We need a brushless servo motor for builders of packaging and bottling machines. They buy it with our 400 V drive and swap motors on site, so it has to bolt straight onto what they have: 98 mm frame, IEC FF115 flange (95 j6 spigot 3 high, four M8 screws on a 115 circle, done up from the motor's side), 19 k6 x 40 shaft end with a 6 x 6 x 32 key and an M6 centre thread. Their cables end in M23 plugs, four power contacts and twelve signal; supply a matching pair with each motor, for new cables. The drive reads a two-pole resolver (10 V, 4.5 kHz) and a PTC chain.

Ratings: 5.3 N m at stall, 21 N m peak, 3,000 rpm, 1,450 W at that speed. Belts pull 638 N across the middle of the shaft end, with up to 121 N along it either way, and customers expect 20,000 hours at full speed. The halls reach 40 °C, there's no cooling air, and machines get hosed down, so IP65. It mustn't cog noticeably at creep speed. Motors sit side by side at 110 mm pitch. Keep it within 175 mm behind the mounting face, 165 mm from shaft axis to the top of the plugs, and 6.5 kg so one fitter can hold it. A worn shaft seal must be changeable without opening the motor.

We'll make 6,000 a year. We're a motor works with our own winding benches and machine shop. Winding is handwork and we have no automatic winder, so please don't design around one. New tooling is fine where a piece repeats or the volume carries it.

## Design

**Where the length goes**

The flange, shaft end and frame are fixed, so length is my first problem. Behind the mounting face I have 175 mm for two bearings, the active iron, the winding heads and a resolver. Laid end to end, they don't fit. I therefore let both bearing hubs reach inside the winding heads. The front hub goes 11.7 mm past the front of the winding guard, and the rear bearing's cup goes 4.7 mm into the rear heads. With the hubs clear of the heads, the motor would be about 16 mm longer, or 183 mm. Nested, it ends at 166.5 mm, with the resolver in a low round cover behind the rear bearing.

The bearings now set the length, so long winding heads cost none. Nine tooth coils would have shorter heads, but would save no length and have a winding factor of only 0.866. I choose 18 slots, six poles and nine equal coils, each spanning three slots, which is one full pole pitch. The winders need one former, and draw 0.75 mm wire through 2.2 mm slot mouths.

**Torque from an 80 mm stack**

The stator is 88 mm across, 50 mm in the bore and 80 mm long. Four poles would carry half as much flux again per pole and need a 9 mm yoke instead of 6, taking 3 mm from a slot 12 mm deep. With N42UH magnets 3.7 mm thick and 0.5 mm of air over the band, I estimate 1.45 mWb a pole at 100 °C. The yoke then carries 0.725 mWb / (6 × 80 mm²) = 1.5 T, which M400-50A sheet accepts.

Each phase has three coils of 55 turns. Its 165 turns should give about 1.3 N m per ampere, so stall torque takes 5.3 / 1.3 = 4.1 A. Peak takes about 17 A with some saturation. Back-EMF at speed is 1.3 × 314 / √3 = 236 V hot and about 260 V cold, which a 400 V drive can feed.

Cogging repeats every 20°. Skewing the stator would twist the slots and stop straight wedges from sliding in. I split the rotor into four packs, each turned 5° from the next. One lamination serves them all: it has four keyways, and each pack uses a different one. The stagger costs about 4% of the torque.

Heat is less comfortable. At an estimated 2.56 ohms hot, copper loss is 3 × 4.1² × 2.56 = 129 W. The four sides offer 4 × 0.098 × 0.156 = 0.061 m². At 12 W/m²K and an 80 K rise they shed about 59 W, so about half must leave through the flange. In a row at 110 mm pitch, two sides face hot neighbours and may shed next to nothing, which leaves up to 129 − 29 = 100 W to the flange. In a 40 °C hall the sides reach 120 °C and burn a hand; as they must stay bare to cool, a hot-surface sign sits on top of the housing, where a row of motors doesn't hide it. Once stopped, the motor's 6 kg hold about 3.6 kJ/K and lose 129 / 80 = 1.6 W/K, so the rise halves about every 26 minutes. The manual has to ask for two hours' cooling before a swap.

**A housing that outgrows its stator**

A die-cast housing drafted at 1.5° over 139 mm would carry 3.6 mm of extra metal a side at one end, all to be turned out. A 6063 extrusion has straight walls and brings the four tie-screw holes with it. It is sawn, turned and milled. Corner pockets 16 mm wide take the 13 mm heads of the M8 screws, and the corners are turned down for a ball-ended hex key.

The stack is shrunk in with 0.1 mm. Aluminium outgrows steel by 88 × 11.4e-6 = 0.001 mm per kelvin, so the fit is gone near 120 °C. Class F epoxy holds the hot stack. At peak torque its three grooves see 477 N over 6,600 mm², or 0.07 MPa, where such epoxies keep over 1 MPa at 120 °C. One pin clocks the stack and another stands behind it.

The flange has thick solid ears, so it is gravity die-cast in A356. The thinner rear shield and cover are A380 pressure die castings. Both laminations come from progressive dies, at 960,000 a year each.

**Bearings with nothing to spare**

The belt pulls 20 mm ahead of the mounting face. The bearing centres lie 20 and 133.5 mm behind it, so the front one carries 638 × 153.5 / 113.5 = 863 N and the rear one 225 N. A 6004, rated at about 10 kN, would last some 8,600 hours. A 6204 of 13.5 kN gives (13,500 / 863)³ = 3,830 million turns, or 21,270 hours at 3,000 rpm. Where the rotor's weight adds to the pull, the load is 871 N and the life about 20,700 hours. With the rear bearing 8 mm further forward, they would be 887 N and about 19,600 hours, so I spend the length. A 6304 is 52 mm across; with the same 3 mm hub wall it would reach 58 mm, where the heads begin, and leave no room for insulation.

The front bearing is clamped and takes thrust both ways; the rear 6202 floats under a 60 N wave washer. Preload and thrust add up to 181 N, or 0.21 of the radial load, just under the ratio at which thrust starts to shorten life. So I can't fit a stronger washer. In return, a rearward push above 60 N moves the shaft through the front bearing's play, an estimated 0.1 to 0.2 mm. Whether the machines can take that has to be asked.

The shaft is 42CrMo4. Beside the front bearing, 638 N × 33 mm = 21 N m on the 19 mm circlip groove and 225 N × 106.5 mm = 24 N m on the 19.7 mm undercut give 31 and 32 MPa in bending, or under 100 MPa with a notch factor of 3. At the output key, 21 N m is 2,210 N on 26 × 2.5 mm, or 34 MPa.

**Water, leads and service**

A threaded 6061 cap in the flange's recess clamps the front bearing and carries the lip seal. A pin spanner takes it out from the front with the motor closed. A seal pressed straight into the flange would need a second piece to clamp the bearing. O-rings close the cap, flange, shield, cover and sockets. The socket screws sit in blind holes, so that they pass no seal, and hold by only 2.8 mm of thread.

I buy bearings, seals, magnets, resolver, M23 sockets and plugs. The plugs stand upright at the rear, so the sides stay free. Phase leads are 1 mm². The resolver's six leads and the earth lead pass the rear shield by separate windows, and the resolver's end in a keyed, latching plug. Three PTC beads sit in the rear heads, one per phase.

The wound stator drops into the hot housing from the rear, then the leads are laced through the open end. The rotor, with flange and cap already on it, goes in from the front on a fixture. That side is blind, so a moulded PPS guard covers the heads. The rear shield follows, and four M4 tie screws pull everything together. The resolver is set to zero before the rear cover goes on, and can be reached again under it.

**Verdict**

- Flange (95 j6 × 3, four 9 mm holes on 115), shaft end (19 k6 × 40, 6 × 6 × 32 key, M6), M23 plugs (4 and 12 contacts), resolver (two poles, 10 V, 4.5 kHz) and PTC: met.
- Length 166.5 mm of 175, plug height 147 mm of 165: met. Width is 98.2 mm over the label, so the 110 mm pitch is met.
- Mass: 6.0 kg by estimate against 6.5 kg: met; to be weighed.
- Stall and peak torque, 1,450 W at speed (4.6 N m): to be tested. At 40 °C without cooling air, the stall rating depends on a metal mount that draws heat, and has to be proved in a row. First ask what the customers' mounts draw; if it's under 100 W, the stack must grow to cut the copper loss. The 8.5 mm of length left saves only about 17 W, so a mount that draws under about 83 W can't hold the stall rating in a row.
- Side load and thrust: met for strength, with under 100 MPa where 42CrMo4 endures 300, and 121 N on a circlip groove good for 5 kN.
- 20,000 hours: not shown. Belt pull and rotor weight together leave about 20,700 hours at 871 N. Only about 10 N more on the front bearing would use up the margin, so this is still to be checked with the rotor weighed and the magnets' sideways pull added; if they exceed it, the rear bearing must move back into the 8.5 mm of length left. How long the grease lasts in warm bearings has to be worked out from their temperature and a grease named in their order, then tested.
- Cogging and IP65: to be tested. The O-rings' order names no rubber yet; beside 120 °C sides it must stand that heat, as FKM does.
- Seal change without opening the motor: met, once the motor is off the machine and its shaft key is out.
- 6,000 a year with hand winding: nine equal coils need only one former, but 54,000 coils a year are to be tested at the benches.

design.py (build123d, millimetres) builds the pieces and their assembly, and ends with product, the parts list, where each made piece names the folder of its shop programs. Its other words: bodies: what moves as one, the first standing still; joins: how the copies of a body hold; joints: a tree, each at 0 in the pose drawn; flexible: thin and springy; cables: drawn only; order: each copy with the way it comes from, and how far; show: about six seconds of the product at work; stands: false if it is held, hung or bolted down; mounted: what a wall, door or bench holds; in_place: wound, tied or threaded where it sits; carries: the load of its use; yearly: how many are made in a year; spec: the ratings, loads, sizes and flows of such a product; drives: what moves each axis; tools: tool points with their payload. Part 1 of 2:

FILE: design.py
"""Brushless AC servo motor, 98 mm frame: 5.3 N m at stall, 3,000 rpm, 400 V, six poles, resolver, IP65.

Round pieces are built about their own z, which is the motor's axis. It runs rearward from the
flange's mounting face, so every *_Z is a station along the motor; y points up to the connectors.
"""

from collections import namedtuple
from math import atan2, cos, degrees, radians, sin, sqrt, tan

from build123d import *


# Frame
SQUARE = 98
BODY_L = 156
FLANGE_T, FLANGE_CORNER_D = 13, 130
SPIGOT_D, SPIGOT_H, SPIGOT_CHAMFER = 95, 3, 0.8  # IEC 60072 flange FF115, spigot j6
BOLT_CIRCLE, BOLT_HOLE = 115, 9  # IEC 60072 flange FF115, for M8
RECESS_D, RECESS_Z, RECESS_CHAMFER, RECESS_R = 80, 3, 1, 2
CORNER_D, NECK_D, NECK_END_Z, NECK_RUNOUT_R = 120, 112, 92, 8  # the corners are turned down for a hex key
POCKET_D, POCKET_END_Z = 16, 53  # room for the mounting screws
GROOVE_W, GROOVE_DEPTH, GROOVE_Y, GROOVE_R = 8, 3, 22, 0.5
PLATE_T = 4
HOUSING_END_Z = BODY_L - PLATE_T
TIE_X, TIE_Y, TIE_L, TIE_HOLE = 40.6, 27.4, 150, 4.5  # between bore, groove and pocket
TIE_SEAT_D, TIE_SEAT_Z = 8, BODY_L - 1
TIE_SHANK_D, TIE_THREAD_L, TIE_HEAD_D, TIE_HEAD_H, TIE_KEY, TIE_KEY_DEPTH = 3.55, 14, 7, 4, 3, 2.2  # M4, class 10.9, head as ISO 4762
DOWEL_D, DOWEL_L, DOWEL_OUT, DOWEL_PLAY = 4, 10, 3.5, 0.1  # ISO 2338; they clock flange and rear shield on the housing
LABEL_L, LABEL_W, LABEL_R, LABEL_T, LABEL_Z = 60, 28, 2, 0.2, 80  # on the far side
SIGN_SIDE, SIGN_Z = 30, 80  # the hot-surface sign, on top, where a row of motors doesn't hide it

# Shop allowances
STOCK, FLANGE_STOCK = 0.5, 1.1  # on cast faces that are turned
DRAFT, CORE_DRAFT = 1.5, 3  # outer faces and hollows of the die castings
CAST_R = 1.2
LEAD_IN = 0.5
SEAT_FIT, BORE_FIT = 0.01, 0.02  # k5 and k6 on the shaft, H7 round the outer rings
PIN_FIT = 0.02  # dowel holes in aluminium are reamed under size
TAP_DRILL, PITCH = {2.5: 2.05, 3: 2.5, 4: 3.3, 6: 5}, {2.5: 0.45, 3: 0.5, 4: 0.7, 6: 1}
DRILL_POINT = 140

# Stator, 18 slots
SHEET_T, STACK_Z, STACK_L = 0.5, 36, 80
STACK_END_Z, SHEETS = STACK_Z + STACK_L, round(STACK_L / SHEET_T)
STATOR_D, STATOR_BORE, SHRINK_FIT = 88, 50, 0.1  # the fit centres the stack; epoxy keeps it fast when the housing is hot
BOND_GROOVES, BOND_W, BOND_PITCH, BOND_DEPTH = 3, 8, 24, 0.15  # in the stator's seat: they keep the epoxy's film as the fit closes
BOND_ZS = [STACK_Z + (STACK_L - BOND_W) / 2 + BOND_PITCH * (k - (BOND_GROOVES - 1) / 2) for k in range(BOND_GROOVES)]
PIN_D, PIN_L, PIN_TIP_R, PIN_PLAY = 5, 16, 42.5, 0.3  # ISO 2338, pressed in through the housing's far corners
KEY_PIN_ANGLE, KEY_PIN_Z = 45, STACK_END_Z - 4  # in the stack's notch: it clocks the stator
STOP_PIN_ANGLE, STOP_PIN_Z = 315, STACK_END_Z + PIN_PLAY + PIN_D / 2  # behind the stack
NOTCH_W, NOTCH_FLOOR_R, NOTCH_R = PIN_D + 0.1, PIN_TIP_R - 0.2, 0.3  # behind a tooth, where the yoke is deepest
SLOTS, TOOTH_W, YOKE_T, SLOT_MOUTH, TIP_T = 18, 4.4, 6, 2.2, 1.1
SLOT_PITCH = 360 / SLOTS
SLOT_TOP = STATOR_BORE / 2 + TIP_T
SLOT_CENTRE = (STATOR_D / 2 - YOKE_T + TOOTH_W / 2) / (1 + sin(radians(SLOT_PITCH / 2)))  # of its round floor
SLOT_R = STATOR_D / 2 - YOKE_T - SLOT_CENTRE
LINER_T, LINER_CUFF = 0.25, 3  # the cuff is the creepage path to the iron
LINER_L, LINER_TOP = STACK_L + 2 * LINER_CUFF, SLOT_TOP + 0.2  # it runs up under the tooth tips
WEDGE_T, WEDGE_H, WEDGE_R = 0.5, 2.8, 0.4  # a U, whose legs lap the liner by 2.6
COILS, COIL_SPAN, FIRST_COIL = SLOTS // 2, 3 * SLOT_PITCH, 125  # each 55 turns of 0.75 wire
BUNDLE_W, BUNDLE_H, BUNDLE_R = 6, 8.4, 2.8  # a head, pressed and wrapped in 0.2 of class F tape
HEAD_INNER_R, HEAD_OUTER_R, HEAD_FOOT_H, HEAD_H = 32.1, 38.5, 5.5, 12
HEAD_CREST, HEAD_CROSSING = 16, 8  # degrees from the coil's middle
PTC_L, PTC_W, PTC_T = 6, 4, 2
GUARD_D, GUARD_BORE, GUARD_T, GUARD_DRAFT = 86.8, 54.6, 1, 0.6  # the winding guard keeps the front heads off flange and housing
GUARD_Z, GUARD_LIP_Z = 17.8, 31

# Rotor, six poles in four staggered packs
POLES, PACKS, STAGGER = 6, 4, 5
PACK_L = STACK_L / PACKS
AIR_GAP, BAND_T, MAGNET_T, MAGNET_ARC, GLUE = 0.5, 0.3, 3.7, 52, 0.04
MAGNET_L = PACK_L - 0.5  # a pack may be half a sheet short, and a magnet 0.1 long
MAGNET_D = STATOR_BORE - 2 * (AIR_GAP + BAND_T)
CORE_D, CORE_BORE, CORE_FIT = MAGNET_D - 2 * MAGNET_T, 25, 0.03
RIB_W, RIB_H, RIB_R = 2.6, 1, 0.3  # they place the magnets
CORE_HOLE, CORE_HOLE_CIRCLE = 3, 33  # for the stacking pins
PACK_ANGLES = [STAGGER * (k - (PACKS - 1) / 2) for k in range(PACKS)]
# Each pack goes on the key by a keyway of its own; in this order, the empty keyways balance the key
PACK_TURNS = [angle + poles * 360 / POLES for angle, poles in zip(PACK_ANGLES, (0, 4, 1, 5))]
END_PLATE_T, END_PLATE_BORE, PLATE_EDGE = 2.5, CORE_BORE + CORE_FIT - 0.06, 0.3  # shrunk on, and still tight at 120 C
ROTOR_Z, ROTOR_END_Z = STACK_Z - END_PLATE_T, STACK_END_Z + END_PLATE_T

# Bearings, clips and seals
Bearing = namedtuple("Bearing", "bore d w z")
FRONT = Bearing(20, 47, 14, 13)  # 6204, shielded, clearance C3, rated 13.5 kN or more; clamped, so it takes the thrust both ways
REAR = Bearing(15, 35, 11, 128)  # 6202, shielded, clearance C3, floating
Clip = namedtuple("Clip", "t groove_d groove_w width lug hole gap")
SHAFT_CLIP = Clip(1.2, 19, 1.3, 2.6, 4, 2, 3.6)  # DIN 471 20 x 1.2
SEAL_D, SEAL_W, SEAL_Z, SHAFT_HOLE = 35, 6, 4.5, 20.6
WAVE_D, WAVE_BORE, WAVE_T, WAVE_H = 34.6, 29, 0.4, 1.7  # 3.8 high when free; 60 N as fitted
CORD, RING_GROOVE_W, RING_GROOVE_DEPTH = 1.5, 2.1, 1.15
FRONT_REGISTER_D, REAR_REGISTER_D, REGISTER_WALL, REGISTER_PLAY = 87, 88.5, 3.2, 0.08  # H8/f7
FRONT_REGISTER_L, REAR_REGISTER_L = 4.5, 6
REAR_RING_D, REAR_RING_Z = 86, HOUSING_END_Z - 2.7  # the only radial ring; the others are squeezed between faces
RING_LEAD_L, RING_LEAD_ANGLE = 1.5, 20  # its lead-in opens to 89.6, and the ring measures 89.2

# Bearing cap. It is the recess's floor, carries the lip seal and clamps the front bearing
CAP_D, CAP_T, CAP_PLAY, CAP_GAP = 75, 2.5, 0.05, 0.3  # its rim is the pilot, and it seats on the bearing only
CAP_THREAD, CAP_PITCH, CAP_CHAMFER, RELIEF_W = 50, 1, 0.8, 1.6  # M50 x 1
CAP_NECK_D, CAP_RELIEF_D = CAP_THREAD - 1.6, CAP_THREAD + 0.4
CAP_RING_D, CAP_CORD, CAP_GLAND = 52, 2, 1.6
CAP_BACK_Z = RECESS_Z + CAP_T
CAP_FLOOR_Z, CAP_THREAD_Z, SEAT_Z = CAP_BACK_Z + CAP_GAP, CAP_BACK_Z + CAP_GLAND, FRONT.z + 0.5
SPANNER_HOLE, SPANNER_CIRCLE, CAP_ANGLE = 3, 70, 156  # for a pin spanner; the angle is where the cap comes tight

# Inside of the front flange
WEB_Z, HUB_D, HUB_END_Z, SHOULDER_D = 9.8, 53, 29.5, 41
WEB_RIBS, WEB_RIB_T, WEB_RIB_Z = 6, 3, 16.5
TIE_TAP_L, TIE_DRILL_L = 9.2, 10.5

# Shaft
END_D, END_L, END_CHAMFER = 19, 40, 0.8  # IEC 60072 shaft end 19 k6 x 40
END_THREAD, END_THREAD_L, END_DRILL_L, END_CENTRE_D = 6, 16, 21, 9.6  # DIN 332 D M6
UNDERCUT, UNDERCUT_W = 0.3, 1.2  # at the ground shoulders
FRONT_SHOULDER_D, COLLAR_D, COLLAR_L, REAR_SHOULDER_D = 26, 30, 3, 19
TAIL_D, TAIL_PLAY = 12, 0.02
TAIL_THREAD, TAIL_THREAD_L, TAIL_DRILL_L, TAIL_CENTRE_D = 4, 10, 14, 6.7  # DIN 332 D M4
SEAL_LEAD, SEAL_LEAD_L = 0.35, 2  # the cone that opens the seal's lips
Key = namedtuple("Key", "w length seat_d depth hub_depth z")
END_KEY = Key(6, 32, END_D, 3.5, 2.8, -END_L / 2)  # DIN 6885 A 6 x 6 x 32
CORE_KEY = Key(6, 70, CORE_BORE, 3.5, 2.8, STACK_Z + STACK_L / 2)  # DIN 6885 A 6 x 6 x 70
TAIL_KEY = Key(3, 10, TAIL_D, 1.8, 1.4, 150)  # DIN 6885 A 3 x 3 x 10
KEY_ANGLE, KEY_PLAY = 90, 0.05  # all three keys lie on top

# Resolver, rear shield and cover
RESOLVER_D, RESOLVER_L, RESOLVER_Z, RESOLVER_NECK_D = 37, 16, 143, 31
RESOLVER_STEP, RESOLVER_BORE, RESOLVER_HUB_D, RESOLVER_GAP, RESOLVER_PLAY = 10, 21, 17, 0.3, 0.03
RESOLVER_END_Z = RESOLVER_Z + RESOLVER_L
PLUG_W, PLUG_H, PLUG_L, PLUG_PITCH, PLUG_KEY = 5, 3.2, 6.5, 1.25, 0.8  # two rows of three contacts; one cut corner keys it
PLUG_R, PLUG_Z, PLUG_DEPTH, PLUG_PLAY, PLUG_WALL = 16.5, 156, 4.5, 0.05, 0.6
BARB_W, BARB_L, BARB_H, BARB_R, LATCH_W = 1.6, 1, 0.35, 19.4, 3
DISC_D, DISC_T, DISC_HOLE, DISC_SINK_D = RESOLVER_HUB_D, 3.5, 4.5, 9  # for ISO 10642 M4
TAIL_Z, TAIL_END_Z = RESOLVER_Z - 0.5, RESOLVER_END_Z - 0.6  # short, so that the disc presses on the resolver
SPACER_D, SPACER_L, SPACER_PLAY = 19, RESOLVER_Z - REAR.z - REAR.w, 0.1
CUP_D, CUP_Z, CUP_HOLE = 43, REAR.z - 0.5, 28
WELL_D, WELL_Z, WALL = 66, HOUSING_END_Z, 3
CLAMP_R, CLAMP_ANGLES, CLAMP_D, CLAMP_T = 21.5, (80, 200, 320), 9, 2.5
CLAMP_HEEL, CLAMP_HEEL_W = RESOLVER_Z + RESOLVER_STEP - WELL_Z, 2
EARTH_R, EARTH_ANGLE, LUG_T, LUG_L, LUG_TUBE_D, LOCK_WASHER_T = 25, 170, 0.8, 12, 3.2, 0.9  # DIN 46234 4-1, DIN 127 B
WINDOW_W, WINDOW_L, WINDOW_FLARE, WINDOW_R, SIGNAL_WINDOW, EARTH_WINDOW = 7, 12, 0.3, 27.5, 55, 105
BUSH_WALL, BUSH_COLLAR, BUSH_COLLAR_T = 1, 0.6, 1  # its bore passes the resolver's plug, or the earth terminal
BOSS_D, COVER_BOSS_Z, CLAMP_BOSS_Z, EARTH_BOSS_D, EARTH_BOSS_Z = 7.5, 146.2, 142, 9, 145
M3_TAP_L, M3_DRILL_L = 6, 7.7
COVER_D, COVER_T, COVER_END_Z, COVER_WALL, COVER_EDGE_R = 83, 3, 166.5, 2.5, 4
COVER_CIRCLE, COVER_HOLE = 76, 3.4

# M23 connectors; heights are from the housing's top face
Connector = namedtuple("Connector", "x flange barrel_d barrel_h nut_d nut_h body_d body_h gland_h cap_d cap_h pin_d pins")
POWER_PINS = {1: (-3, -3), 2: (-3, 3), 3: (3, -3), 4: (3, 3)}  # U, earth, V, W
SIGNAL_PINS = {n: (r * cos(radians(a)), r * sin(radians(a))) for n, (r, a) in enumerate(
    [(5.8, a) for a in range(-40, 320, 40)] + [(2.2, a) for a in (240, 0, 120)], 1)}
POWER = Connector(-15, 28, 26, 17, 28, 38, 27, 79.5, 92, 18, 98, 2, POWER_PINS)
SIGNAL = Connector(15, 26, 24, 5, 26, 28, 25.4, 51, 64, 15, 69.5, 1, SIGNAL_PINS)
SOCKET_Z, SOCKET_SCREWS, SOCKET_FLANGE_H = 128, 19.8, 3.2  # M23 flange socket, four M2.5 screws
SOCKET_THREAD, SOCKET_TAP_L, SOCKET_DRILL_L, SOCKET_SCREW_HOLE = 2.5, 3.5, 4.2, 2.7  # blind, so that they pass no seal
SOCKET_HOLE, SOCKET_HOLE_EDGE, SOCKET_BORE, SOCKET_RING_D = 20, 0.3, 18, 21
COUPLING_D, COUPLING_L, INSERT_T, PIN_TAIL, PIN_NOSE = 23, 15, 6, 3, 7  # M23 x 1


def polar(r, angle, z=0):
    return Vector(r * cos(radians(angle)), r * sin(radians(angle)), z)


def slope(length, angle):
    return length * tan(radians(angle))


def half_section(*corners):
    """A half section to revolve about z. A corner is (r, z), or (r, z, fillet radius)."""
    with BuildSketch(Plane.XZ) as section:
        with BuildLine():
            Polyline(*[corner[:2] for corner in corners], close=True)
        make_face()
        for r, z, radius in (corner for corner in corners if len(corner) == 3):
            fillet(section.vertices().sort_by_distance((r, z, 0))[0], radius)
    return section.sketch


def ring_section(bore, d, z0, z1, edge=0):
    """The half section of a plain ring, with its edges broken."""
    with BuildSketch(Plane.XZ) as section:
        with Locations((bore / 2, z0)):
            Rectangle((d - bore) / 2, z1 - z0, align=Align.MIN)
        if edge:
            chamfer(section.vertices(), edge)
    return section.sketch


def ring_groove(d, z):
    """The four corners of an O-ring groove in a register of diameter d, front to rear."""
    top, floor, half = (d - REGISTER_PLAY) / 2, d / 2 - RING_GROOVE_DEPTH, RING_GROOVE_W / 2
    return [(top, z - half), (floor, z - half), (floor, z + half), (top, z + half)]


def ring_rebate(d, z, way):
    """The corners of a rebate for a face O-ring at the mouth of a bore of diameter d, from the face at z inward."""
    r, floor = d / 2, z + way * RING_GROOVE_DEPTH
    return [(r + RING_GROOVE_W, z), (r + RING_GROOVE_W, floor), (r + 0.2, floor), (r, floor + way * 0.2)]


def oval(z, grow=0):
    """A lead window's outline, grown all round."""
    with BuildSketch(Plane.XY.offset(z)) as outline:
        SlotOverall(WINDOW_L + 2 * grow, WINDOW_W + 2 * grow, rotation=90)
    return outline.sketch


def frame_outline(z, corner_d, inset=0):
    with BuildSketch(Plane.XY.offset(z)) as outline:
        Rectangle(SQUARE - 2 * inset, SQUARE - 2 * inset)
        Circle(corner_d / 2 - inset, mode=Mode.INTERSECT)
    return outline.sketch


def tapped_hole(d, tap_l, drill_l, point=DRILL_POINT):
    """A blind tapped hole that runs down from z = 0, with its countersink and the drill's point."""
    core = TAP_DRILL[d] / 2
    with BuildPart() as hole:
        revolve(half_section((0, 0), (d / 2 + 0.2, 0), (d / 2, -0.2), (d / 2, -tap_l), (core, -tap_l), (core, -drill_l),
                             (0, -drill_l - slope(core, 90 - point / 2))), Axis.Z)
    return hole.part


def drilled_hole(d, depth, edge=0.3):
    """A blind hole that runs down from z = 0, with its lead-in and the drill's point."""
    r = d / 2
    with BuildPart() as hole:
        revolve(half_section((0, 0), (r + edge, 0), (r, -edge), (r, -depth), (0, -depth - slope(r, 90 - DRILL_POINT / 2))), Axis.Z)
    return hole.part


TIE_SPOTS = [(sx * TIE_X, sy * TIE_Y) for sx, sy in ((1, 1), (-1, 1), (-1, -1), (1, -1))]
BOLT_SPOTS = [tuple(polar(BOLT_CIRCLE / 2, 45 + 90 * k))[:2] for k in range(4)]
COVER_SPOTS = [tuple(polar(COVER_CIRCLE / 2, 45 + 90 * k))[:2] for k in range(4)]
CLAMP_SPOTS = [tuple(polar(CLAMP_R, angle))[:2] for angle in CLAMP_ANGLES]
WINDOWS = [Rot(0, 0, angle) * Pos(WINDOW_R, 0) for angle in (SIGNAL_WINDOW, EARTH_WINDOW)]
DOWEL_SPOT = (TIE_Y, -TIE_X)
DOWEL_PLANES = [Plane((*DOWEL_SPOT, z), z_dir=(0, 0, way)) for z, way in ((FLANGE_T, -1), (HOUSING_END_Z, 1))]
PIN_PLANES = [Plane(polar(CORNER_D / 2, angle, z), z_dir=polar(1, angle)) for angle, z in ((KEY_PIN_ANGLE, KEY_PIN_Z), (STOP_PIN_ANGLE, STOP_PIN_Z))]
PIN_HOLE_L = (CORNER_D - STATOR_D) / 2 + 1
SPANNER_SPOTS = [(side * SPANNER_CIRCLE / 2, 0) for side in (1, -1)]
EARTH_SPOT = tuple(polar(EARTH_R, EARTH_ANGLE))[:2]
SOCKET_SPOTS = [(sx * SOCKET_SCREWS / 2, sy * SOCKET_SCREWS / 2) for sx, sy in ((1, 1), (-1, 1), (-1, -1), (1, -1))]


# Frame

def web_pocket():
    """The hollow between two ribs behind the flange's web."""
    with BuildPart() as pocket:
        with BuildSketch(Plane.XY.offset(WEB_RIB_Z)) as sector:
            Circle(FRONT_REGISTER_D / 2 - REGISTER_WALL - 0.3)
            Circle(HUB_D / 2 + slope(HUB_END_Z - WEB_RIB_Z, DRAFT) + 0.2, mode=Mode.SUBTRACT)
            with PolarLocations(SQUARE / 2, WEB_RIBS, 180 / WEB_RIBS):
                Rectangle(SQUARE, WEB_RIB_T, mode=Mode.SUBTRACT)
            Rectangle(SQUARE, HUB_D, align=(Align.MIN, Align.CENTER), mode=Mode.INTERSECT)
        with BuildSketch(Plane.XY.offset(WEB_RIB_Z)) as mouth:
            add(sector.sketch_local.faces().sort_by(SortBy.AREA)[-1])
            fillet(mouth.vertices(), 2.5)
        extrude(mouth.sketch, amount=WEB_Z - WEB_RIB_Z, taper=CORE_DRAFT)
        fillet(pocket.edges().group_by(Axis.Z)[0], 1.5)
    return pocket.part


def front_flange_casting():
    """A gravity die casting, for its solid ears. The die parts at the flange's rear face; a pad across the bore carries the hub's riser."""
    face, back, top = -FLANGE_STOCK, FLANGE_T + FLANGE_STOCK, HUB_END_Z + FLANGE_STOCK
    nose, rim = -SPIGOT_H - FLANGE_STOCK, FLANGE_T + FRONT_REGISTER_L + FLANGE_STOCK
    spigot, register, well, hole = SPIGOT_D / 2 + 1, FRONT_REGISTER_D / 2 + FLANGE_STOCK, FRONT_REGISTER_D / 2 - REGISTER_WALL, SHOULDER_D / 2 - FLANGE_STOCK
    recess, step, pilot, dish = RECESS_D / 2 - FLANGE_STOCK, RECESS_Z - FLANGE_STOCK, CAP_D / 2 - FLANGE_STOCK, CAP_FLOOR_Z - FLANGE_STOCK
    with BuildPart() as casting:
        loft([frame_outline(nose, FLANGE_CORNER_D, slope(back - nose, DRAFT)), frame_outline(back, FLANGE_CORNER_D)], ruled=True)
        revolve(half_section((spigot - slope(SPIGOT_H, CORE_DRAFT), nose), (spigot, face, 1.6), (SQUARE, face), (SQUARE, nose)), Axis.Z, mode=Mode.SUBTRACT)
        revolve(half_section((0, back - 1), (register + 3, back - 1), (register + 3, back), (register + slope(FRONT_REGISTER_L, CORE_DRAFT), back, 1.5), (register, rim),
                             (well, rim), (well - 0.2, WEB_RIB_Z), (HUB_D / 2 + slope(top - WEB_RIB_Z, DRAFT), WEB_RIB_Z), (HUB_D / 2, top), (0, top)), Axis.Z)
        with PolarLocations(0, WEB_RIBS):
            add(web_pocket(), mode=Mode.SUBTRACT)
        revolve(half_section((0, nose), (recess, nose), (recess - slope(step - nose, CORE_DRAFT), step, 1.5), (pilot, step), (pilot - slope(dish - step, CORE_DRAFT), dish, 1.5),
                             (0, dish)), Axis.Z, mode=Mode.SUBTRACT)
        revolve(half_section((0, top), (hole, top), (hole - slope(top - WEB_Z, CORE_DRAFT), WEB_Z, 3), (0, WEB_Z)), Axis.Z, mode=Mode.SUBTRACT)
        with Locations(*[(x, y, face) for x, y in BOLT_SPOTS]):
            Cone(BOLT_HOLE / 2 - 1.7, BOLT_HOLE / 2 - FLANGE_STOCK, back - face, align=(Align.CENTER, Align.CENTER, Align.MIN), mode=Mode.SUBTRACT)
    return casting.part


def front_flange_face():
    """The turned outline of the mounting side, from the recess outward."""
    r = SPIGOT_D / 2
    return [(r - SPIGOT_CHAMFER, -SPIGOT_H), (r, SPIGOT_CHAMFER - SPIGOT_H), (r, 0), (FLANGE_CORNER_D / 2 + 1, 0)]


def front_flange_recess():
    """The turned outline of recess, cap's pilot and O-ring rebate, from the spigot's face to the thread."""
    r, pilot, rebate = RECESS_D / 2, CAP_D / 2, CAP_RING_D / 2 + CAP_CORD + 0.2
    return [(r + RECESS_CHAMFER, -SPIGOT_H), (r, RECESS_CHAMFER - SPIGOT_H), (r, RECESS_Z, RECESS_R), (pilot, RECESS_Z), (pilot, CAP_FLOOR_Z),
            (rebate, CAP_FLOOR_Z), (rebate, CAP_THREAD_Z), (CAP_THREAD / 2, CAP_THREAD_Z)]


def front_flange_register():
    """The turned outline of the register, from its end to the flange's corners."""
    r, end = (FRONT_REGISTER_D - REGISTER_PLAY) / 2, FLANGE_T + FRONT_REGISTER_L
    return [(r - LEAD_IN, end), (r, end - LEAD_IN), (r, FLANGE_T), (FLANGE_CORNER_D / 2 + 1, FLANGE_T)]


def front_flange_bore():
    """The turned outline of the bearing's seat and shoulder, from the thread's relief inward."""
    seat, stop = (FRONT.d + BORE_FIT) / 2, FRONT.z + FRONT.w
    return [(seat + 0.3, SEAT_Z), (seat, SEAT_Z + LEAD_IN), (seat, stop), (SHOULDER_D / 2, stop), (SHOULDER_D / 2, HUB_END_Z + 2 * FLANGE_STOCK)]


def make_front_flange():
    out, rim, past = FLANGE_CORNER_D / 2 + 1, FLANGE_T + FRONT_REGISTER_L, HUB_END_Z + 2 * FLANGE_STOCK
    with BuildPart() as flange:
        add(front_flange_casting())
        revolve(half_section((0, past), *front_flange_bore()[::-1], (CAP_THREAD / 2, SEAT_Z), *front_flange_recess()[::-1], *front_flange_face(), (out, -5), (0, -5)),
                Axis.Z, mode=Mode.SUBTRACT)
        revolve(ring_section(FRONT.d, CAP_RELIEF_D, SEAT_Z - RELIEF_W, SEAT_Z), Axis.Z, mode=Mode.SUBTRACT)
        revolve(half_section((HUB_D / 2 + 5, rim), *front_flange_register(), (out, rim + 2), (HUB_D / 2 + 5, rim + 2)), Axis.Z, mode=Mode.SUBTRACT)
        revolve(ring_section(0, 2 * HUB_D, HUB_END_Z, past), Axis.Z, mode=Mode.SUBTRACT)
        with Locations(*BOLT_SPOTS):
            Hole(BOLT_HOLE / 2)
        with Locations(*[(x, y, FLANGE_T) for x, y in TIE_SPOTS]):
            add(tapped_hole(4, TIE_TAP_L, TIE_DRILL_L), mode=Mode.SUBTRACT)
        with Locations((*DOWEL_SPOT, FLANGE_T)):
            add(drilled_hole(DOWEL_D + DOWEL_PLAY, DOWEL_OUT + 1), mode=Mode.SUBTRACT)
    return flange.part


def bearing_cap_outside():
    """The turned outline of thread and rim, from the face that clamps the bearing."""
    thread, rim = CAP_THREAD / 2, (CAP_D - CAP_PLAY) / 2
    return [(thread - CAP_CHAMFER, FRONT.z), (thread, FRONT.z - CAP_CHAMFER), (thread, CAP_BACK_Z), (rim - LEAD_IN, CAP_BACK_Z), (rim, CAP_BACK_Z - LEAD_IN), (rim, RECESS_Z)]


def bearing_cap_bore():
    """The turned outline of the seal's seat and the shaft's hole, from the same face."""
    seal, relief = SEAL_D / 2, FRONT.z - 0.5
    return [(SHOULDER_D / 2, FRONT.z), (SHOULDER_D / 2, relief), (seal + 0.3, relief), (seal, relief - 0.8), (seal, SEAL_Z), (SHAFT_HOLE / 2, SEAL_Z), (SHAFT_HOLE / 2, RECESS_Z)]


def make_bearing_cap():
    with BuildPart() as cap:
        revolve(half_section(*bearing_cap_outside(), *bearing_cap_bore()[::-1]), Axis.Z)
        revolve(ring_section(CAP_NECK_D, CAP_D, CAP_BACK_Z, CAP_BACK_Z + RELIEF_W), Axis.Z, mode=Mode.SUBTRACT)
        with Locations(*SPANNER_SPOTS):
            Hole(SPANNER_HOLE / 2)
    return cap.part


def housing_profile():
    """The extruded section, with stock in its bore."""
    with BuildSketch() as profile:
        Rectangle(SQUARE, SQUARE)
        Circle(CORNER_D / 2, mode=Mode.INTERSECT)
        with GridLocations(SQUARE, 2 * GROOVE_Y, 2, 2):
            RectangleRounded(2 * GROOVE_DEPTH, GROOVE_W, GROOVE_R, mode=Mode.SUBTRACT)
        fillet([v for v in profile.vertices() if abs(abs(v.X) - SQUARE / 2) < 0.01 and abs(v.Y) < GROOVE_Y + GROOVE_W], GROOVE_R)
        Circle(FRONT_REGISTER_D / 2 - 2 * STOCK, mode=Mode.SUBTRACT)
        with Locations(*TIE_SPOTS):
            Circle(TIE_HOLE / 2, mode=Mode.SUBTRACT)
    return profile.sketch


def housing_bore():
    """The turned outline of rear register, stator seat and front register, from the rear."""
    rear, seat, front = REAR_REGISTER_D / 2, STATOR_D / 2, FRONT_REGISTER_D / 2
    return [(rear + slope(RING_LEAD_L, RING_LEAD_ANGLE), HOUSING_END_Z), (rear, HOUSING_END_Z - RING_LEAD_L), (rear, STACK_END_Z + 1.5), (seat, STACK_END_Z + 0.5),
            (seat, STACK_Z), (front, STACK_Z)]


def housing_mouth():
    """The turned outline of the front O-ring's rebate, from the front."""
    return ring_rebate(FRONT_REGISTER_D, FLANGE_T, 1)


NECK_RUNOUT_Z = NECK_END_Z - sqrt(NECK_RUNOUT_R**2 - (NECK_RUNOUT_R - (CORNER_D - NECK_D) / 2) ** 2)


def make_housing():
    with BuildPart() as housing:
        extrude(housing_profile().moved(Pos(0, 0, FLANGE_T)), amount=HOUSING_END_Z - FLANGE_T, dir=(0, 0, 1))
        revolve(half_section((0, HOUSING_END_Z), *housing_bore(), *housing_mouth()[::-1], (0, FLANGE_T)), Axis.Z, mode=Mode.SUBTRACT)
        for z in BOND_ZS:
            revolve(ring_section(0, STATOR_D + 2 * BOND_DEPTH, z, z + BOND_W), Axis.Z, mode=Mode.SUBTRACT)
        with BuildSketch(Plane.XZ):
            with Locations((NECK_D / 2, 0)):
                Rectangle(2 * NECK_RUNOUT_R, NECK_RUNOUT_Z, align=Align.MIN)
            with Locations((NECK_D / 2 + NECK_RUNOUT_R, NECK_RUNOUT_Z)):
                Circle(NECK_RUNOUT_R)
        revolve(axis=Axis.Z, mode=Mode.SUBTRACT)
        with BuildPart(mode=Mode.PRIVATE) as pocket:
            Cylinder(POCKET_D / 2, POCKET_END_Z, align=(Align.CENTER, Align.CENTER, Align.MIN))
            with Locations((0, 0, POCKET_END_Z - POCKET_D / 2)):
                Box(POCKET_D, POCKET_D, POCKET_D, align=(Align.CENTER, Align.CENTER, Align.MIN), mode=Mode.SUBTRACT)
                Sphere(POCKET_D / 2)
        with PolarLocations(NECK_D / 2, 4, 45):
            add(pocket.part, mode=Mode.SUBTRACT)
        with Locations(*[Plane((c.x, SQUARE / 2, SOCKET_Z), z_dir=(0, 1, 0)) for c in (POWER, SIGNAL)]):
            CounterSinkHole(SOCKET_HOLE / 2, SOCKET_HOLE / 2 + SOCKET_HOLE_EDGE, SQUARE / 4, 90)
        with Locations(*DOWEL_PLANES):
            add(drilled_hole(DOWEL_D - PIN_FIT, DOWEL_L - DOWEL_OUT), mode=Mode.SUBTRACT)
        with Locations(*PIN_PLANES):
            add(drilled_hole(PIN_D - PIN_FIT, PIN_HOLE_L), mode=Mode.SUBTRACT)
        with Locations(*[Plane((c.x + across, SQUARE / 2, SOCKET_Z + along), z_dir=(0, 1, 0)) for c in (POWER, SIGNAL) for along, across in SOCKET_SPOTS]):
            add(tapped_hole(SOCKET_THREAD, SOCKET_TAP_L, SOCKET_DRILL_L, point=180), mode=Mode.SUBTRACT)
    return housing.part


def boss(d, z, floor):
    """A drafted boss that hangs from a floor, with its root filleted."""
    root = d / 2 + slope(floor - z, CORE_DRAFT)
    with BuildPart() as post:
        revolve(half_section((0, z), (d / 2, z), (root, floor, 0.8), (root + 1, floor), (root + 1, floor + 1), (0, floor + 1)), Axis.Z)
    return post.part


def rear_shield_casting():
    """The die parts at the plate's inner face. Rear face and corners have stock, since they are the datum for turning."""
    face, back, floor, nose = HOUSING_END_Z - STOCK, BODY_L + STOCK, WELL_Z - WALL, CUP_Z - STOCK
    rim, register, inner = HOUSING_END_Z - REAR_REGISTER_L - STOCK, REAR_REGISTER_D / 2 + STOCK, REAR_REGISTER_D / 2 - REGISTER_WALL
    step, seat, nest = WELL_D / 2 + WALL, REAR.d / 2 - 0.3, RESOLVER_D / 2 - 0.3
    spring, bed = REAR.z + REAR.w + WAVE_H - STOCK, RESOLVER_Z + STOCK
    with BuildPart() as casting:
        loft([frame_outline(z, CORNER_D + 3 * STOCK, slope(z - face, CORE_DRAFT)) for z in (face, back)], ruled=True)
        revolve(half_section(
            (seat, nose), (CUP_D / 2, nose), (CUP_D / 2 + slope(floor - nose, DRAFT), floor, CAST_R), (step, floor, CAST_R), (step + 0.3, face + 1, CAST_R),
            (inner - 0.4, face + 1, CAST_R), (inner, rim), (register, rim), (register + slope(REAR_REGISTER_L, CORE_DRAFT), face, 0.8),
            (register + 2, face), (register + 2, BODY_L - 1), (0, BODY_L - 1), (0, nose)), Axis.Z)
        for spots, d, z in ((CLAMP_SPOTS, BOSS_D, CLAMP_BOSS_Z), ([EARTH_SPOT], EARTH_BOSS_D, EARTH_BOSS_Z)):
            with Locations(*spots):
                add(boss(d, z, floor))
        with BuildSketch(Plane.XY.offset(COVER_BOSS_Z)):
            with PolarLocations(COVER_CIRCLE / 2 + 0.5, 4, 45):
                RectangleRounded(BOSS_D + 2, BOSS_D, 2)
        extrude(amount=face + 1.5 - COVER_BOSS_Z, taper=-CORE_DRAFT)
        revolve(half_section(
            (0, nose), (seat, nose), (seat - slope(spring - nose, 2.5), spring, 0.8), (CUP_HOLE / 2 - 0.6, spring), (CUP_HOLE / 2 - 0.3, bed),
            (nest - slope(WELL_Z - bed, CORE_DRAFT), bed, 0.8), (nest, WELL_Z + STOCK), (WELL_D / 2 - 0.7, WELL_Z + STOCK, 0.8),
            (WELL_D / 2 - 0.3, back), (0, back)), Axis.Z, mode=Mode.SUBTRACT)
        for window in WINDOWS:
            extrude(window * oval(floor), amount=WALL + 1, dir=(0, 0, 1), taper=-degrees(atan2(WINDOW_FLARE, WALL)), mode=Mode.SUBTRACT)
    return casting.part


def rear_shield_register():
    """The turned outline of the register, from its end to the plate's corners."""
    r, end = (REAR_REGISTER_D - REGISTER_PLAY) / 2, HOUSING_END_Z - REAR_REGISTER_L
    return [(r - LEAD_IN, end), (r, end + LEAD_IN), (r, HOUSING_END_Z), (CORNER_D / 2 + 1, HOUSING_END_Z)]


def rear_shield_bore():
    """The turned outline of the bearing seat, from the cup's mouth inward."""
    seat, spring = (REAR.d + BORE_FIT) / 2, REAR.z + REAR.w + WAVE_H
    return [(seat + LEAD_IN, CUP_Z), (seat, CUP_Z + LEAD_IN), (seat, spring), (CUP_HOLE / 2, spring), (CUP_HOLE / 2, RESOLVER_Z + 1)]


def rear_shield_well():
    """The turned outline of the cover's and the resolver's seats, from the rear face inward."""
    well, nest = WELL_D / 2, RESOLVER_D / 2
    return [*ring_rebate(WELL_D, BODY_L, -1), (well, WELL_Z), (nest + 0.3, WELL_Z), (nest, WELL_Z - 0.3), (nest, RESOLVER_Z), (CUP_HOLE / 2 - 1, RESOLVER_Z)]


def make_rear_shield():
    out, rim, inner = CORNER_D / 2 + 1, HOUSING_END_Z - REAR_REGISTER_L, REAR_REGISTER_D / 2 - REGISTER_WALL - 0.5
    with BuildPart() as shield:
        add(rear_shield_casting())
        revolve(half_section((inner, rim), *rear_shield_register(), (out, rim - 3), (inner, rim - 3)), Axis.Z, mode=Mode.SUBTRACT)
        revolve(half_section(*ring_groove(REAR_REGISTER_D, REAR_RING_Z)), Axis.Z, mode=Mode.SUBTRACT)
        revolve(half_section((0, CUP_Z - 2), (CUP_D, CUP_Z - 2), (CUP_D, CUP_Z), *rear_shield_bore(), (0, RESOLVER_Z + 1)), Axis.Z, mode=Mode.SUBTRACT)
        revolve(half_section((0, BODY_L + 2), (out, BODY_L + 2), (out, rim), (CORNER_D / 2, rim), (CORNER_D / 2, BODY_L), *rear_shield_well(), (0, RESOLVER_Z)), Axis.Z, mode=Mode.SUBTRACT)
        with Locations(*[(x, y, BODY_L) for x, y in TIE_SPOTS]):
            CounterBoreHole(TIE_HOLE / 2, TIE_SEAT_D / 2, BODY_L - TIE_SEAT_Z)
        with Locations(*[(x, y, BODY_L) for x, y in COVER_SPOTS], *[(x, y, WELL_Z) for x, y in CLAMP_SPOTS]):
            add(tapped_hole(3, M3_TAP_L, M3_DRILL_L), mode=Mode.SUBTRACT)
        with Locations(DOWEL_SPOT):
            Hole((DOWEL_D + DOWEL_PLAY) / 2, 2 * BODY_L)
        with Locations(EARTH_SPOT):
            Hole(4 / 2, 2 * BODY_L)  # M4
    return shield.part


def rear_cover_casting():
    """The die parts at the rim's seating face."""
    face, nose, back = BODY_L - STOCK, WELL_Z + 0.2 - STOCK, BODY_L + COVER_T
    wall, inner, roof = WELL_D / 2, WELL_D / 2 - WALL, COVER_END_Z - COVER_WALL
    with BuildPart() as casting:
        revolve(half_section(
            (0, roof), (inner - slope(roof - nose, CORE_DRAFT), roof, COVER_EDGE_R - 2), (inner, nose), (wall + STOCK, nose), (wall + STOCK + 0.2, face, 0.8),
            (COVER_D / 2, face), (COVER_D / 2 - 0.2, back, 0.5), (wall - 0.3, back, CAST_R),
            (wall - 0.3 - slope(COVER_END_Z - back, CORE_DRAFT), COVER_END_Z, COVER_EDGE_R), (0, COVER_END_Z)), Axis.Z)
        with Locations(*[(x, y, face) for x, y in COVER_SPOTS]):
            Cone(COVER_HOLE / 2 + 0.3, COVER_HOLE / 2, back - face, align=(Align.CENTER, Align.CENTER, Align.MIN), mode=Mode.SUBTRACT)
    return casting.part


def rear_cover_spigot():
    """The turned outline of the spigot, from its end to the rim."""
    r, end = (WELL_D - REGISTER_PLAY) / 2, WELL_Z + 0.2
    return [(r - LEAD_IN, end), (r, end + LEAD_IN), (r, BODY_L), (COVER_D / 2 + 1, BODY_L)]


def make_rear_cover():
    with BuildPart() as cover:
        add(rear_cover_casting())
        revolve(half_section((0, WELL_Z + 0.2), *rear_cover_spigot(), (COVER_D / 2 + 1, WELL_Z - 2), (0, WELL_Z - 2)), Axis.Z, mode=Mode.SUBTRACT)
    return cover.part


def make_tie_screw():
    head, shank, thread = TIE_HEAD_D / 2, TIE_SHANK_D / 2, TIE_THREAD_L - TIE_L
    with BuildPart() as screw:
        revolve(half_section((0, -TIE_L), (2, -TIE_L), (2, thread), (shank, thread), (shank, 0, 0.2), (head, 0), (head, TIE_HEAD_H, 0.4), (0, TIE_HEAD_H)), Axis.Z)
        with BuildSketch(Plane.XY.offset(TIE_HEAD_H)):
            RegularPolygon(TIE_KEY / 2, 6, major_radius=False)
        extrude(amount=-TIE_KEY_DEPTH, mode=Mode.SUBTRACT)
    return screw.part


def make_label():
    with BuildPart() as label:
        with BuildSketch():
            RectangleRounded(LABEL_L, LABEL_W, LABEL_R)
        extrude(amount=LABEL_T)
    return label.part


def make_hot_sign():
    with BuildPart() as sign:
        with BuildSketch() as outline:
            RegularPolygon(SIGN_SIDE / sqrt(3), 3)
            fillet(outline.vertices(), LABEL_R)
        extrude(amount=LABEL_T)
    return sign.part


# Stator

def slot_corners(inset=0, top=SLOT_TOP):
    """One flank of the slot on +x, inset by a liner: its top corner, and where it meets the round floor."""
    floor = Vector(SLOT_CENTRE, 0) + polar(SLOT_R - inset, 90 + SLOT_PITCH / 2)
    return (top, floor.Y - slope(floor.X - top, SLOT_PITCH / 2)), (floor.X, floor.Y)


def slot_section(inset=0, top=SLOT_TOP, z=0, angle=0, corner=0):
    (x0, y0), (x1, y1) = slot_corners(inset, top)
    with BuildSketch(Plane((0, 0, z), x_dir=polar(1, angle), z_dir=(0, 0, 1))) as section:
        with BuildLine():
            Polyline((x1, y1), (x0, y0), (x0, -y0), (x1, -y1))
            ThreePointArc((x1, -y1), (SLOT_CENTRE + SLOT_R - inset, 0), (x1, y1))
        make_face()
        if corner:
            fillet(section.vertices().group_by(Axis.X)[0], corner)
    return section.sketch


def make_stator_lamination():
    with BuildPart() as lamination:
        with BuildSketch():
            Circle((STATOR_D + SHRINK_FIT) / 2)
            Circle(STATOR_BORE / 2, mode=Mode.SUBTRACT)
            with PolarLocations(0, SLOTS):
                add(slot_section(), mode=Mode.SUBTRACT)
            with PolarLocations(STATOR_BORE / 2, SLOTS):
                Rectangle(3 * TIP_T, SLOT_MOUTH, mode=Mode.SUBTRACT)
            with PolarLocations(NOTCH_FLOOR_R, 1, SLOT_PITCH / 2):
                RectangleRounded(NOTCH_W, NOTCH_W, NOTCH_R, align=(Align.MIN, Align.CENTER), mode=Mode.SUBTRACT)
        extrude(amount=SHEET_T)
    return lamination.part


def make_slot_liner():
    with BuildPart() as liner:
        with BuildSketch():
            add(slot_section(0, LINER_TOP))
            add(slot_section(LINER_T), mode=Mode.SUBTRACT)
        extrude(amount=LINER_L)
    return liner.part


def inside_wedge(angle=0):
    """The slot's section less liner and wedge."""
    return slot_section(LINER_T + WEDGE_T, SLOT_TOP + WEDGE_T, 0, angle, WEDGE_R)


def make_slot_wedge():
    with BuildPart() as wedge:
        with BuildSketch():
            add(slot_section(LINER_T, corner=WEDGE_R + WEDGE_T))
            add(inside_wedge(), mode=Mode.SUBTRACT)
            Rectangle(2 * (SLOT_TOP + WEDGE_H), STATOR_D, mode=Mode.INTERSECT)
        extrude(amount=LINER_L)
    return wedge.part


def coil_head():
    """It rises from one slot into the outer layer, crosses to the inner layer and drops into the third slot on."""
    half, up = COIL_SPAN / 2, Vector(0, 0, 1)
    crest = [(HEAD_OUTER_R, -HEAD_CREST), (HEAD_OUTER_R, -HEAD_CROSSING), (HEAD_INNER_R, HEAD_CROSSING), (HEAD_INNER_R, HEAD_CREST)]
    stops = [Plane(polar(HEAD_OUTER_R, -half, HEAD_FOOT_H), x_dir=polar(1, -half), z_dir=up),
             *[Plane(polar(r, angle, HEAD_H), x_dir=polar(1, angle), z_dir=polar(1, angle + 90)) for r, angle in crest],
             Plane(polar(HEAD_INNER_R, half, HEAD_FOOT_H), x_dir=polar(1, half), z_dir=-up)]
    with BuildSketch() as bundle:
        RectangleRounded(BUNDLE_W, BUNDLE_H, BUNDLE_R)
    with BuildPart() as head:
        for start, end in zip(stops, stops[1:]):
            with BuildLine() as path:
                Spline(start.origin, end.origin, tangents=(start.z_dir, end.z_dir))
            sweep([start * bundle.face(), end * bundle.face()], path.line, multisection=True)
        for angle, foot in ((-half, stops[0]), (half, stops[-1])):
            with BuildSketch(Plane(foot.origin, x_dir=foot.x_dir, z_dir=up), mode=Mode.PRIVATE) as neck:
                RectangleRounded(BUNDLE_W - 0.1, BUNDLE_H - 0.1, BUNDLE_R)
            loft([slot_section(LINER_T, SLOT_TOP + WEDGE_H + 0.1, LINER_CUFF + 0.3, angle), neck.sketch], ruled=True)
    return head.part


def make_coil():
    """Built about the middle of the stack."""
    with BuildPart() as coil:
        for angle in (-COIL_SPAN / 2, COIL_SPAN / 2):
            extrude(slot_section(LINER_T, SLOT_TOP + WEDGE_H + 0.1, 0, angle) + inside_wedge(angle), amount=STACK_L / 2 + LINER_CUFF + 0.3, dir=(0, 0, 1))
        with Locations((0, 0, STACK_L / 2)):
            add(coil_head())
        mirror(about=Plane.XY)
    return coil.part


def make_winding_guard():
    rim, lip, floor = GUARD_D / 2, GUARD_BORE / 2, GUARD_Z + GUARD_T
    outer, inner = rim - slope(STACK_Z - GUARD_Z, GUARD_DRAFT), lip + slope(GUARD_LIP_Z - GUARD_Z, GUARD_DRAFT)
    with BuildPart() as guard:
        revolve(half_section((lip, GUARD_LIP_Z), (inner, GUARD_Z, 2 * GUARD_T), (outer, GUARD_Z, 2 * GUARD_T), (rim, STACK_Z), (rim - GUARD_T, STACK_Z),
                             (outer - GUARD_T, floor, GUARD_T), (inner + GUARD_T, floor, GUARD_T), (lip + GUARD_T, GUARD_LIP_Z)), Axis.Z)
    return guard.part


def make_thermistor():
    with BuildPart() as thermistor:
        Box(PTC_L, PTC_W, PTC_T, align=(Align.CENTER, Align.CENTER, Align.MAX))
        fillet(thermistor.edges().filter_by(Axis.X), 0.6)
    return thermistor.part


# Rotor

def shaft_front():
    """The turned outline from the drive end to the collar."""
    end, journal, shoulder = (END_D + SEAT_FIT) / 2, (FRONT.bore + SEAT_FIT) / 2, FRONT_SHOULDER_D / 2
    stop, collar = FRONT.z + FRONT.w, ROTOR_Z - COLLAR_L
    return [(end - END_CHAMFER, -END_L), (end, END_CHAMFER - END_L), (end, 0), (journal - SEAL_LEAD, 0), (journal, SEAL_LEAD_L), (journal, stop),
            (shoulder - 0.3, stop), (shoulder, stop + 0.3), (shoulder, collar), (COLLAR_D / 2 - 0.3, collar), (COLLAR_D / 2, collar + 0.3)]


def shaft_rear():
    """The turned outline from the tail to the collar."""
    tail, journal, core = (TAIL_D - TAIL_PLAY) / 2, (REAR.bore + SEAT_FIT) / 2, (CORE_BORE + CORE_FIT) / 2
    step, nose = TAIL_Z, REAR.z - 0.5
    return [(tail - 0.7, TAIL_END_Z), (tail, TAIL_END_Z - 0.7), (tail, step),
            (journal - 0.3, step), (journal, step - 0.8), (journal, REAR.z), (REAR_SHOULDER_D / 2, REAR.z), (REAR_SHOULDER_D / 2, nose),
            (core - 0.3, nose), (core, nose - 0.8), (core, ROTOR_Z), (COLLAR_D / 2 - 0.3, ROTOR_Z), (COLLAR_D / 2, ROTOR_Z - 0.3)]


# Reliefs for the grinding wheel, and the circlip's groove: diameter, from, to
FRONT_GROOVES = [(END_D - UNDERCUT, -UNDERCUT_W, 0), (SHAFT_CLIP.groove_d, FRONT.z - SHAFT_CLIP.groove_w, FRONT.z),
                 (FRONT.bore - UNDERCUT, FRONT.z + FRONT.w - UNDERCUT_W, FRONT.z + FRONT.w)]
REAR_GROOVES = [(REAR.bore - UNDERCUT, REAR.z, REAR.z + UNDERCUT_W), (TAIL_D - UNDERCUT, TAIL_Z, TAIL_Z + UNDERCUT_W)]


def centre_hole(cone_d, d, tap_l, drill_l):
    """DIN 332 D: a 60 degree seat for the centre, round a tapped hole."""
    with BuildPart() as hole:
        revolve(half_section((0, 0), (cone_d / 2, 0), (0, -slope(cone_d / 2, 60))), Axis.Z)
        add(tapped_hole(d, tap_l, drill_l))
    return hole.part


def make_shaft():
    with BuildPart() as shaft:
        revolve(half_section((0, -END_L), *shaft_front(), *shaft_rear()[::-1], (0, TAIL_END_Z)), Axis.Z)
        for d, z0, z1 in (*FRONT_GROOVES, *REAR_GROOVES):
            revolve(ring_section(d, COLLAR_D, z0, z1), Axis.Z, mode=Mode.SUBTRACT)
        with Locations(Plane((0, 0, -END_L), z_dir=(0, 0, -1))):
            add(centre_hole(END_CENTRE_D, END_THREAD, END_THREAD_L, END_DRILL_L), mode=Mode.SUBTRACT)
        with Locations((0, 0, TAIL_END_Z)):
            add(centre_hole(TAIL_CENTRE_D, TAIL_THREAD, TAIL_THREAD_L, TAIL_DRILL_L), mode=Mode.SUBTRACT)
        for key in (END_KEY, CORE_KEY, TAIL_KEY):
            with BuildSketch(Plane.XZ.offset(key.depth - key.seat_d / 2)):
                with Locations((0, key.z)):
                    SlotOverall(key.length, key.w, rotation=90)
            extrude(amount=-key.w, mode=Mode.SUBTRACT)
    return shaft.part


def hub_keyway(key):
    """On +x, from the axis outward."""
    with BuildSketch() as keyway:
        RectangleRounded(key.seat_d / 2 + key.hub_depth, key.w + KEY_PLAY, key.w / 20, align=(Align.MIN, Align.CENTER))
    return keyway.sketch


def make_rotor_lamination():
    with BuildPart() as lamination:
        with BuildSketch():
            Circle(CORE_D / 2)
            with PolarLocations(CORE_D / 2, POLES, 180 / POLES):
                RectangleRounded(2 * RIB_H, RIB_W, RIB_R)
            Circle(CORE_BORE / 2, mode=Mode.SUBTRACT)
            with PolarLocations(CORE_HOLE_CIRCLE / 2, POLES):
                Circle(CORE_HOLE / 2, mode=Mode.SUBTRACT)
            for turn in PACK_TURNS:
                add(hub_keyway(CORE_KEY), rotation=KEY_ANGLE - turn, mode=Mode.SUBTRACT)
        extrude(amount=SHEET_T)
    return lamination.part


def make_magnet():
    with BuildPart() as magnet:
        section = ring_section(CORE_D + 2 * GLUE, MAGNET_D, -MAGNET_L / 2, MAGNET_L / 2, 0.2)
        revolve(section.rotate(Axis.Z, -MAGNET_ARC / 2), Axis.Z, MAGNET_ARC)
    return magnet.part


def make_end_plate():
    with BuildPart() as plate:
        revolve(ring_section(END_PLATE_BORE, MAGNET_D, 0, END_PLATE_T, PLATE_EDGE), Axis.Z)
    return plate.part


def make_band():
    with BuildPart() as band:
        revolve(ring_section(MAGNET_D + GLUE, MAGNET_D + 2 * BAND_T, ROTOR_Z + 0.3, ROTOR_END_Z - 0.3), Axis.Z)
    return band.part


def make_spacer():
    with BuildPart() as spacer:
        revolve(ring_section(REAR.bore + SPACER_PLAY, SPACER_D, 0, SPACER_L, PLATE_EDGE), Axis.Z)
    return spacer.part


def clamp_disc_hole():
    """The turned outline of countersink and hole, from the outer face inward."""
    return [(DISC_SINK_D / 2, DISC_T), (DISC_HOLE / 2, DISC_T - (DISC_SINK_D - DISC_HOLE) / 2), (DISC_HOLE / 2, 0)]


def make_clamp_disc():
    rim = DISC_D / 2
    with BuildPart() as disc:
        revolve(half_section(*clamp_disc_hole(), (rim - PLATE_EDGE, 0), (rim, PLATE_EDGE), (rim, DISC_T - PLATE_EDGE), (rim - PLATE_EDGE, DISC_T)), Axis.Z)
    return disc.part

# Bought units

def make_resolver_stator():
    r, neck, bore, step = (RESOLVER_D - RESOLVER_PLAY) / 2, RESOLVER_NECK_D / 2, RESOLVER_BORE / 2, RESOLVER_STEP
    with BuildPart() as stator:
        revolve(half_section((bore, 0.5), (neck, 0.5), (neck, 0), (r - 0.5, 0), (r, 0.5), (r, step), (neck, step), (neck, RESOLVER_L, 0.5), (bore, RESOLVER_L)), Axis.Z)
    return stator.part


def make_resolver_rotor():
    with BuildPart() as rotor:
        revolve(ring_section(TAIL_D, RESOLVER_HUB_D, 0, RESOLVER_L, 0.2), Axis.Z)
        for z0, z1 in ((1.5, 7.5), (10, 14.5)):  # salient poles, and the rotary transformer
            revolve(ring_section(RESOLVER_HUB_D - 1, RESOLVER_BORE - 2 * RESOLVER_GAP, z0, z1), Axis.Z)
        extrude(hub_keyway(TAIL_KEY), amount=RESOLVER_L, mode=Mode.SUBTRACT)
    return rotor.part


def plug_section(play=0):
    with BuildSketch(Plane.YZ.offset(PLUG_R)) as section:
        Rectangle(PLUG_W + 2 * play, PLUG_H + 2 * play)
        chamfer(section.vertices().sort_by_distance((PLUG_W, -PLUG_H, 0))[0], PLUG_KEY)
    return section.sketch


def make_resolver_socket():
    """It stands out from the resolver's neck along +x, and a tongue in its top wall catches the plug's barb. Its pins are left out"""
    wall, mouth = 2 * (PLUG_PLAY + PLUG_WALL), PLUG_R + PLUG_DEPTH
    with BuildPart() as socket:
        Box(mouth, PLUG_W + wall, PLUG_H + wall, align=(Align.MIN, Align.CENTER, Align.CENTER))
        Cylinder(RESOLVER_NECK_D / 2, RESOLVER_L, mode=Mode.SUBTRACT)
        extrude(plug_section(PLUG_PLAY), amount=PLUG_DEPTH, dir=(1, 0, 0), mode=Mode.SUBTRACT)
        with BuildSketch():
            with Locations((PLUG_R, LATCH_W / 2), (PLUG_R, -LATCH_W / 2)):
                Rectangle(PLUG_DEPTH, 0.3, align=(Align.MIN, Align.CENTER))
            with Locations((BARB_R + BARB_L / 2, 0)):
                Rectangle(BARB_L + 2 * PLUG_PLAY, BARB_W + 2 * PLUG_PLAY)
        extrude(amount=PLUG_H, mode=Mode.SUBTRACT)
    return socket.part


def make_resolver_plug():
    top = PLUG_H / 2
    with BuildPart() as plug:
        extrude(plug_section(), amount=PLUG_L, dir=(1, 0, 0))
        chamfer(plug.edges().group_by(Axis.X)[0], 0.3)
        with BuildSketch(Plane.XZ):
            Polygon((BARB_R, top), (BARB_R + BARB_L, top), (BARB_R + BARB_L, top + BARB_H), align=None)
        extrude(amount=BARB_W / 2, both=True)
    return plug.part


def bearing_ring(bearing, start, end):
    """The ring that lies between those shares of the section."""
    bore, d = (bearing.bore + share * (bearing.d - bearing.bore) for share in (start, end))
    with BuildPart() as ring:
        revolve(ring_section(bore, d, 0, bearing.w, 0.3), Axis.Z)
    return ring.part


def make_inner_ring(bearing):
    return bearing_ring(bearing, 0, 0.32)


def make_outer_ring(bearing):
    return bearing_ring(bearing, 0.34, 1)


def make_shaft_circlip(clip=SHAFT_CLIP):
    inner, across = clip.groove_d / 2, (clip.gap + clip.lug) / 2
    down = sqrt((inner + clip.lug - clip.hole) ** 2 - across**2)
    with BuildPart() as ring:
        with BuildSketch() as flat:
            with Locations((0, 0.2 * clip.width)):
                Circle(inner + 0.8 * clip.width)
            with Locations((-across, -0.6 * inner), (across, -0.6 * inner)):
                Rectangle(clip.lug, inner + clip.lug, align=(Align.CENTER, Align.MAX))
            Circle(inner + clip.lug, mode=Mode.INTERSECT)
            Circle(inner, mode=Mode.SUBTRACT)
            Rectangle(clip.gap, inner + 2 * clip.lug, align=(Align.CENTER, Align.MAX), mode=Mode.SUBTRACT)
            fillet(flat.vertices(), 0.15 * clip.width)
            with Locations((-across, -down), (across, -down)):
                Circle(clip.hole / 2, mode=Mode.SUBTRACT)
        extrude(amount=clip.t)
    return ring.part


def make_lip_seal():
    """Its spring side, +z, is fitted toward the outside: toward a gearbox's oil or a water jet."""
    r, h, w = FRONT.bore / 2, (SEAL_D - FRONT.bore) / 2, SEAL_W
    case = [(0.93, 0), (1, 0.1), (1, 0.9), (0.93, 1), (0.76, 1), (0.72, 0.95), (0.72, 0.28)]
    lip = [(0.3, 0.28), (0.25, 0.42), (0.3, 0.56), (0.3, 0.76), (0.36, 0.8), (0.36, 0.88), (0.3, 0.95), (0.23, 0.95), (0, 0.72), (0.205, 0.28), (0.22, 0)]
    with BuildPart() as seal:
        with BuildSketch(Plane.XZ):
            with BuildLine():
                Polyline(*[(r + a * h, b * w) for a, b in case], *[(r + a * w, b * w) for a, b in lip], close=True)
            make_face()
            with Locations((r + 0.34 * w, 0.66 * w)):
                Circle(0.07 * w)  # garter spring
            with BuildLine():
                Polyline(*[(r + a * w, b * w) for a, b in [(0.25, 0.02), (0.25, 0.2), (0, 0.1), (0, 0.04)]], close=True)  # dust lip
            make_face()
        revolve(axis=Axis.Z)
    return seal.part


def make_wave_washer():
    wave = (WAVE_H - WAVE_T) / 2
    rims = [Edge.make_spline([polar(d / 2, a, wave + wave * cos(radians(3 * a))) for a in range(0, 360, 10)], periodic=True) for d in (WAVE_BORE, WAVE_D)]
    with BuildPart() as washer:
        extrude(Face.make_surface_from_curves(*rims), amount=WAVE_T, dir=(0, 0, 1))
    return washer.part


def make_o_ring(bore, cord=CORD):
    with BuildPart() as ring:
        Torus((bore + cord) / 2, cord / 2)
    return ring.part


def make_key(size):
    with BuildPart() as key:
        with BuildSketch():
            SlotOverall(size.length, size.w)
        extrude(amount=size.w)
        chamfer(key.edges().group_by(Axis.Z)[0] + key.edges().group_by(Axis.Z)[-1], size.w / 20)
    return key.part


def make_dowel(d, length):
    with BuildPart() as dowel:
        Cylinder(d / 2, length, align=(Align.CENTER, Align.CENTER, Align.MIN))
        chamfer(dowel.edges().filter_by(GeomType.CIRCLE), d / 10)
    return dowel.part


def make_synchro_clamp():
    """Its heel stands on the shield and its toe on the resolver, so it grips whatever the step's height."""
    with BuildPart() as clamp:
        revolve(ring_section(3.2, CLAMP_D, 0, CLAMP_HEEL + CLAMP_T), Axis.Z)
        with Locations((CLAMP_D / 2 - CLAMP_HEEL_W, 0)):
            Box(CLAMP_D, CLAMP_D, CLAMP_HEEL, align=(Align.MAX, Align.CENTER, Align.MIN), mode=Mode.SUBTRACT)
    return clamp.part


def make_lock_washer():
    with BuildPart() as washer:
        revolve(ring_section(4.1, 7.6, 0, LOCK_WASHER_T), Axis.Z, 352)
    return washer.part


def make_screw(d, length, head_d, head_h, key, button=False):
    with BuildPart() as screw:
        crown = [(head_d / 2, 0.25), (head_d / 2 - 0.5, 0.65 * head_h), (0.6 * key, head_h)] if button else [(head_d / 2, head_h - d / 10), (head_d / 2 - d / 10, head_h)]
        revolve(half_section((0, -length), (0.38 * d, -length), (d / 2, 0.12 * d - length), (d / 2, 0), (head_d / 2, 0), *crown, (0, head_h)), Axis.Z)
        with BuildSketch(Plane.XY.offset(head_h)):
            RegularPolygon(key / 2, 6, major_radius=False)
        extrude(amount=-0.55 * head_h, mode=Mode.SUBTRACT)
    return screw.part


def make_countersunk_screw(d, length, key):
    with BuildPart() as screw:
        revolve(half_section((0, -length), (0.4 * d, -length), (d / 2, 0.1 * d - length), (d / 2, -0.62 * d), (1.12 * d, 0), (0, 0)), Axis.Z)
        with BuildSketch():
            RegularPolygon(key / 2, 6, major_radius=False)
        extrude(amount=-0.44 * d, mode=Mode.SUBTRACT)
    return screw.part
